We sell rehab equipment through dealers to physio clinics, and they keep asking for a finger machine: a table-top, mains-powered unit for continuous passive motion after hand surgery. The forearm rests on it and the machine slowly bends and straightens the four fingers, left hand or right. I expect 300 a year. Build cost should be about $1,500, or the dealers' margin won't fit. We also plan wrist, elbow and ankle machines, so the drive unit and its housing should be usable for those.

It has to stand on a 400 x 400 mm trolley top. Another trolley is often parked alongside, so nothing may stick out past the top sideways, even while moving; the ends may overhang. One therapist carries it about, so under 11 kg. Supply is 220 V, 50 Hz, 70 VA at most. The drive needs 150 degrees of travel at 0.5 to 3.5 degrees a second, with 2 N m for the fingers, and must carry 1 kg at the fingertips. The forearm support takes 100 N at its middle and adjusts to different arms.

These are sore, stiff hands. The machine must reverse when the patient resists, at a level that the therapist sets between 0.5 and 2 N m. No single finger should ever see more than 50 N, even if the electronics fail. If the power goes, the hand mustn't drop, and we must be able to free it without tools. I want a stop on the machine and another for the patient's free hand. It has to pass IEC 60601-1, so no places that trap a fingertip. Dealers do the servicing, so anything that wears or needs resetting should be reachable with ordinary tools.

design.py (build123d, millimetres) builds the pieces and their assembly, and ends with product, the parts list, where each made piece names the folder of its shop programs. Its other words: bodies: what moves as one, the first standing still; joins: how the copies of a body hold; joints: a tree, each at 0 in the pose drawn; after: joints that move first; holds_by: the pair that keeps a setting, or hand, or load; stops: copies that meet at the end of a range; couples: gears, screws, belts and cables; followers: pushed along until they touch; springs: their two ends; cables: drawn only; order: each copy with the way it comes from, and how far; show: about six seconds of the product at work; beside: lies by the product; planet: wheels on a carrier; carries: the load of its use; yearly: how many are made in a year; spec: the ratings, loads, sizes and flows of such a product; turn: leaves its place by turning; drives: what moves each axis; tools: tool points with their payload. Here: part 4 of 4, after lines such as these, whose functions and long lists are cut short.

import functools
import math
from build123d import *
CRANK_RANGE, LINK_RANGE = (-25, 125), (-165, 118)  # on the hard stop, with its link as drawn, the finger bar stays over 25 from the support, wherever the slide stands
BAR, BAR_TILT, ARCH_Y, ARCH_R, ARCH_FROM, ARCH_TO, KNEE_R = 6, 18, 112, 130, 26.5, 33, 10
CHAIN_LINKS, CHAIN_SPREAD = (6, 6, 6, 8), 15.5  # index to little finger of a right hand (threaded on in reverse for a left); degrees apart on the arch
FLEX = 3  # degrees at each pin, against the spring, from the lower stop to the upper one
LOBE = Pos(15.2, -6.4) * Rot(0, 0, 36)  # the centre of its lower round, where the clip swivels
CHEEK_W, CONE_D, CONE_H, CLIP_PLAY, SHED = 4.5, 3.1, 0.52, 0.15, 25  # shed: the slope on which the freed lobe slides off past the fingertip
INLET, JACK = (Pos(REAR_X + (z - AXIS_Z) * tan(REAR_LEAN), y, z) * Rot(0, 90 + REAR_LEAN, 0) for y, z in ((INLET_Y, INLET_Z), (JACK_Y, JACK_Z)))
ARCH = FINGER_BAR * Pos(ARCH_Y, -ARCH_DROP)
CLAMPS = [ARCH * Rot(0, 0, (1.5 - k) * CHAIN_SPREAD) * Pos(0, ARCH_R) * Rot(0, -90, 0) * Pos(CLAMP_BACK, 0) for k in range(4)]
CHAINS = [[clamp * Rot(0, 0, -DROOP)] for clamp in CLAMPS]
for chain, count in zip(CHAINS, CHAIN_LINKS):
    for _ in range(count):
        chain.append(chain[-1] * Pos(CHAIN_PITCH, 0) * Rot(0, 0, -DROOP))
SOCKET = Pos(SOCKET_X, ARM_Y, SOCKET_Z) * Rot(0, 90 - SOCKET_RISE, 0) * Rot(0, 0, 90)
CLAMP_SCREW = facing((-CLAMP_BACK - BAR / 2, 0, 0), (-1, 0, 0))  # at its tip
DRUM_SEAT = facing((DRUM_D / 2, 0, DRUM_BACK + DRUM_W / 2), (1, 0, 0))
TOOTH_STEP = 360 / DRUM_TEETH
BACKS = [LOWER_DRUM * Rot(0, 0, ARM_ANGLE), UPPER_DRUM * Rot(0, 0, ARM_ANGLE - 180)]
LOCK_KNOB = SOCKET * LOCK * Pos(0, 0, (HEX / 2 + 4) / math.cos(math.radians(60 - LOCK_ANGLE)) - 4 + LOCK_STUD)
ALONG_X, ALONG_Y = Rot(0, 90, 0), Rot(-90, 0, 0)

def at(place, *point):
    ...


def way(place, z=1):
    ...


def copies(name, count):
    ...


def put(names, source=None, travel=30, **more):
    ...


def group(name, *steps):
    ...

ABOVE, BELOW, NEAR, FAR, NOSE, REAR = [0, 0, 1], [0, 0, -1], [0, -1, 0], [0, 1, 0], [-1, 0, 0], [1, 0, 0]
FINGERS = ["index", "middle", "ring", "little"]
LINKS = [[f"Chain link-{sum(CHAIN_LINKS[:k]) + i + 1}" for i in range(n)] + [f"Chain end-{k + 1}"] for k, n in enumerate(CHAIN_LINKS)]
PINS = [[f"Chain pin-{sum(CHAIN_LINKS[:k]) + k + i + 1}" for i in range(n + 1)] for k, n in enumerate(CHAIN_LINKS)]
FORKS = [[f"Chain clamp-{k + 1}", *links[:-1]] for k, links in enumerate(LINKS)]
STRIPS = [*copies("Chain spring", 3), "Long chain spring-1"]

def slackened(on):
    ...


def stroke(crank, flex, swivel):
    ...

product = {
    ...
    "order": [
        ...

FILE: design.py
        group("crank", put("Crank case-1"), put(["Idler stud-1", *copies("Gear axle", 3)], FAR, 36), put("Idler-1", NEAR, 30), put("Idler-2", NEAR, 30), put("@reduction", NEAR, 30),
              put("Crank hub-1", NEAR, 24), put("Cross pin-1", ABOVE, 50), put("@lever", NEAR, 30)),
        # The spring is held back while the links are pinned over it, and the chain end takes its tip.
        *[group(finger, put(FORKS[k][0]), put(f"Clamp nut-{k + 1}", way(CLAMPS[k]), 12), put(f"Clamp screw-{k + 1}", way(CLAMPS[k] * CLAMP_SCREW), 10), put(STRIPS[k], way(CLAMPS[k] * ALONG_X), 20),
                *[step for place, link, pin in zip(CHAINS[k], LINKS[k], PINS[k]) for step in (put(link, way(place * ALONG_X), 20 if link == LINKS[k][-1] else 10), put(pin, way(place), 14))],
                put(f"Finger clip-{k + 1}", way(CHAINS[k][-1] * LOBE * Rot(0, 0, SHED) * ALONG_X), 20)) for k, finger in enumerate(FINGERS)],
        group("finger bar", put("Finger bar-1"), put("Bar link-1", FAR, 16), put("Bar washer-1", FAR, 4), put("Bar screw-1", FAR, 10),
              *[put(f"@{finger}", way(ARCH * Rot(0, 0, -ARCH_TO) * ALONG_X), 14, turn={"at": at(ARCH, 0, 0, 0), "axis": way(ARCH, -1), "angle": ARCH_TO + (1.5 - k) * CHAIN_SPREAD})
                for k, finger in enumerate(FINGERS)]),
        group("slide", put("Slide bar-1"), put("Slide stem-1", ABOVE, 6), put("Front drum-1", ABOVE, 6)),
        group("arm", put("Arm rod-1"), *[put(f"Back drum-{k + 1}", way(place * DRUM_SEAT, -1), 6) for k, place in enumerate(BACKS)]),
        group("tray seat", put("Tray stem-1"), put("Front drum-2", BELOW, 6), put("Tray seat-1", ABOVE, 8)),
        group("tray", put("Tray-1"), put(copies("Tray stud", 4), BELOW, 5), put("Palm dome-1", ABOVE, 14), put("Dome screw-1", BELOW, 10), put("@tray seat", BELOW, 14), put(copies("Tray nut", 4), BELOW, 8)),
        group("support", put("@slide"), put("@arm", FAR, 20), put("@tray", NEAR, 20), put(copies("Drum washer", 2), NEAR, 5), put(copies("Drum knob", 2), NEAR, 28)),
        group("controller", put("Controller case-1"), put("Keypad-1", ABOVE, 10), put("Grommet-1", REAR, 6), put("Controller back-1", BELOW, 6), put(copies("Controller screw", 4), BELOW, 14)),
        put("Base-1"), put(copies("Foot", 4), BELOW, 10), put(copies("Foot screw", 4), BELOW, 26),
        put("Socket-1", ABOVE, 20), put("Socket screw-1", BELOW, 36), put("@head", ABOVE, 30), put(copies("Post screw", 4), BELOW, 42),
        put("@support", way(SOCKET), 135), put("Slide stop screw-1", BELOW, 42), put("Slide knob-1", way(LOCK_KNOB), 16),
        put("Crank key-1", REAR, 10), put("@crank", NEAR, 30), put("Hub washer-1", NEAR, 10), put("Hub screw-1", NEAR, 16), put("Crank cover-1", NEAR, 10), put(copies("Cover screw", 2), NEAR, 10),
        put("@finger bar", NEAR, 15), put("Link screw-1", FAR, 14), put("@controller", FAR, 30), put("Controller plug-1", way(JACK), 10),
    ],
    "show": [
        {"move": slackened(1), "seconds": 0.4},
        {"move": {"slide": 12, "arm.turn": -TOOTH_STEP, "tray.turn": -TOOTH_STEP, "bar link": -12}, "seconds": 0.7},
        {"move": slackened(0), "seconds": 0.3},
        # The clips turn with the fingertips, and fingers that resist bending press the chains against their springs.
        {"move": stroke(CRANK_RANGE[0], 0, -20), "seconds": 0.6},
        {"move": stroke(CRANK_RANGE[1], FLEX / 3, 20), "seconds": 2.2},
        {"move": stroke(CRANK_RANGE[0], 0, -20), "seconds": 2.2},
    ],
    "carries": [{"on": ["Tray-1"], "newtons": 100}],
    "beside": ["Controller case-1"],
    # The processor's program isn't part of the design.
    "spec": {"grams": 9500, "volts": 220, "watts": 70, "loads": [{"joint": "crank", "newton_metres": 4.5}]},
}
